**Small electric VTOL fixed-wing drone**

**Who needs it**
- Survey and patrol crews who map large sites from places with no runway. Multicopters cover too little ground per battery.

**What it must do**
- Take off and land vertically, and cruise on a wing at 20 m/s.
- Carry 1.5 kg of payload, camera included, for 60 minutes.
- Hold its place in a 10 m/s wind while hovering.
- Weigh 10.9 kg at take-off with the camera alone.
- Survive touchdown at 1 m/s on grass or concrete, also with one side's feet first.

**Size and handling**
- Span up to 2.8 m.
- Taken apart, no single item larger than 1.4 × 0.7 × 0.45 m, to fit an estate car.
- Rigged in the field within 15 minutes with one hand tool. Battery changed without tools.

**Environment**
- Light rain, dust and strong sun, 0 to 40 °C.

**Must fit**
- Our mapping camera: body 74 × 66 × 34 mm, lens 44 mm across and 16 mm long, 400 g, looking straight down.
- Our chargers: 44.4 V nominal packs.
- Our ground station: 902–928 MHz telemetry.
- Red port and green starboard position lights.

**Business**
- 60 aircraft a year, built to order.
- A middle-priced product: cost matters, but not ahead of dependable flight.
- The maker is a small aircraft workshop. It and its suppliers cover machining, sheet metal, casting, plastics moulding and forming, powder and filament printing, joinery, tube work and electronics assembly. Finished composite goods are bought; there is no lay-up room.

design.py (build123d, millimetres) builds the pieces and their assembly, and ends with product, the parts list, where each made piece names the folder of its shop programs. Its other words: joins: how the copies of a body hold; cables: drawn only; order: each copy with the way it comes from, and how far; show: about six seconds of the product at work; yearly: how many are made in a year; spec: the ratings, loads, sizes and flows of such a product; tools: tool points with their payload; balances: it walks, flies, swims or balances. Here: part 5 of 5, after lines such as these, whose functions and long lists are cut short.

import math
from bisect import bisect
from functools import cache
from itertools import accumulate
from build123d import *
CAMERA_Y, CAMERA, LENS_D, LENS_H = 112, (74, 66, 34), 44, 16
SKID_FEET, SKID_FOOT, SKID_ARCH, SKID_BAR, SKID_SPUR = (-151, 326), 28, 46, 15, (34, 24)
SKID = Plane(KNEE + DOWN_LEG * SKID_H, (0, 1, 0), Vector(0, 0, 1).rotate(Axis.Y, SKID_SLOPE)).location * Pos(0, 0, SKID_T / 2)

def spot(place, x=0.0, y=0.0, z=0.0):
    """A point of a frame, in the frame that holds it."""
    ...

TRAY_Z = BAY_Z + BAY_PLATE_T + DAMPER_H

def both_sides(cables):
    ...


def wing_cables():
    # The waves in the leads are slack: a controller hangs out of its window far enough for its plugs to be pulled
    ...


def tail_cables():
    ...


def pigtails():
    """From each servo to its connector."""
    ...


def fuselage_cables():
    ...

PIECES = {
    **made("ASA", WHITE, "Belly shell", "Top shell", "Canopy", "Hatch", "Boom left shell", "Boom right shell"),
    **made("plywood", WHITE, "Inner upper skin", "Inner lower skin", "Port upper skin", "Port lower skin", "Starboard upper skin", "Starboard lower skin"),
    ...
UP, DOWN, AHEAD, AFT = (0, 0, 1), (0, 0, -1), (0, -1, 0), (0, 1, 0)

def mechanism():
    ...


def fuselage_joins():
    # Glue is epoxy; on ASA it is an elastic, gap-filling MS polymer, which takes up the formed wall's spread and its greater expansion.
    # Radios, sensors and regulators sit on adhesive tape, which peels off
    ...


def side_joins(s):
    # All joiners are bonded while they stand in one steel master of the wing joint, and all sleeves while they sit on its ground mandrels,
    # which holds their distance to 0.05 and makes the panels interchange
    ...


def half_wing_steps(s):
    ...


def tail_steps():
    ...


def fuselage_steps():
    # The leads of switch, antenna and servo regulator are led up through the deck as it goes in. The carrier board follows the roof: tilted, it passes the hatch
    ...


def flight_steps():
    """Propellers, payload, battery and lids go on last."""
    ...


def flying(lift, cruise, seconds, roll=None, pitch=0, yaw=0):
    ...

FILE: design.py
# Supply rails
#   44.4 V  battery, 16 Ah, 250 A fuse -> anti-spark plug (main disconnect) -> 8 AWG -> power board with shunts; 68 A in hover with the full payload, 10 A in cruise,
#           208 A for seconds with all six motors at their peak -> 10 AWG pair to each root, 104 A at most -> wing connectors
#           -> 14 AWG to each lift controller (41 A peak), 16 AWG to each cruise controller (22 A peak)
#           -> three phase leads of the same gauge to each motor, a cruise motor's through a plug in its nacelle; sensorless, braked by the controller, no encoders
#   5.3 V   power board, fused -> servo regulator, 10 A, 15 A peak -> XT30 -> carrier board -> six servos (1.5 A each at stall) and the camera, each on its own fuse; two tip lamps
#   5 V     power board, fused -> avionics regulator, 3 A -> diode -> autopilot; a second diode backs it from the servo rail. Receiver, radio and sensors have their own fuses
# Signals from the carrier board
#   wing sockets     grey loom to each root: three throttles (white) with a signal ground (black), aileron servo (brown, red, orange), tip lamp (yellow, black)
#   servo sockets    elevator and rudder servos (brown, red, orange), through the tail plugs and the tail cone
#   1.25 sockets     battery gauge (I2C), camera, airspeed sensor, control receiver, telemetry radio, satellite receiver, arming switch
# The arming switch and the radio's kill command cut all six throttles, through the autopilot.
# Each grey cable is a sleeve with a core for every pin of its socket; the small plugs at the boards are left out
product = {
    "name": "Small electric VTOL fixed-wing drone",
    "yearly": 60,
    "pieces": PIECES,
    **mechanism(),
    "joins": fuselage_joins() + side_joins(0) + side_joins(1),
    "cables": both_sides(wing_cables() + tail_cables() + pigtails()) + fuselage_cables(),
    "order": fuselage_steps() + tail_steps() + half_wing_steps(0) + half_wing_steps(1) + flight_steps(),
    "tools": [{"on": "Camera-1", "at": [0, CAMERA_Y, TRAY_Z - LENS_H], "payload_kg": 1.5}],  # with the camera
    "balances": True,
    "show": [flying(3, 0, 1.5), flying(6, 3, 1.5, 0, -15), flying(6, 6, 1, 20, 22, 24), flying(6, 9, 1, -20, -22, -24), flying(9, 10, 1.5)],
    # Loads: full thrust of each rotor and propeller, and one side's feet in a landing at 1 m/s
    "spec": {"grams": 10900, "volts": 44.4,
             "loads": [*({"on": f"Lift motor base-{k}", "newtons": 65, "way": list(UP)} for k in range(1, 5)),
                       *({"on": f"Cruise motor base-{k}", "newtons": 35, "way": list(AHEAD)} for k in (1, 2)),
                       *({"on": "Skid-1", "newtons": 360, "way": list(UP), "at": list(spot(SKID, y, 2))} for y in SKID_FEET)]},
}
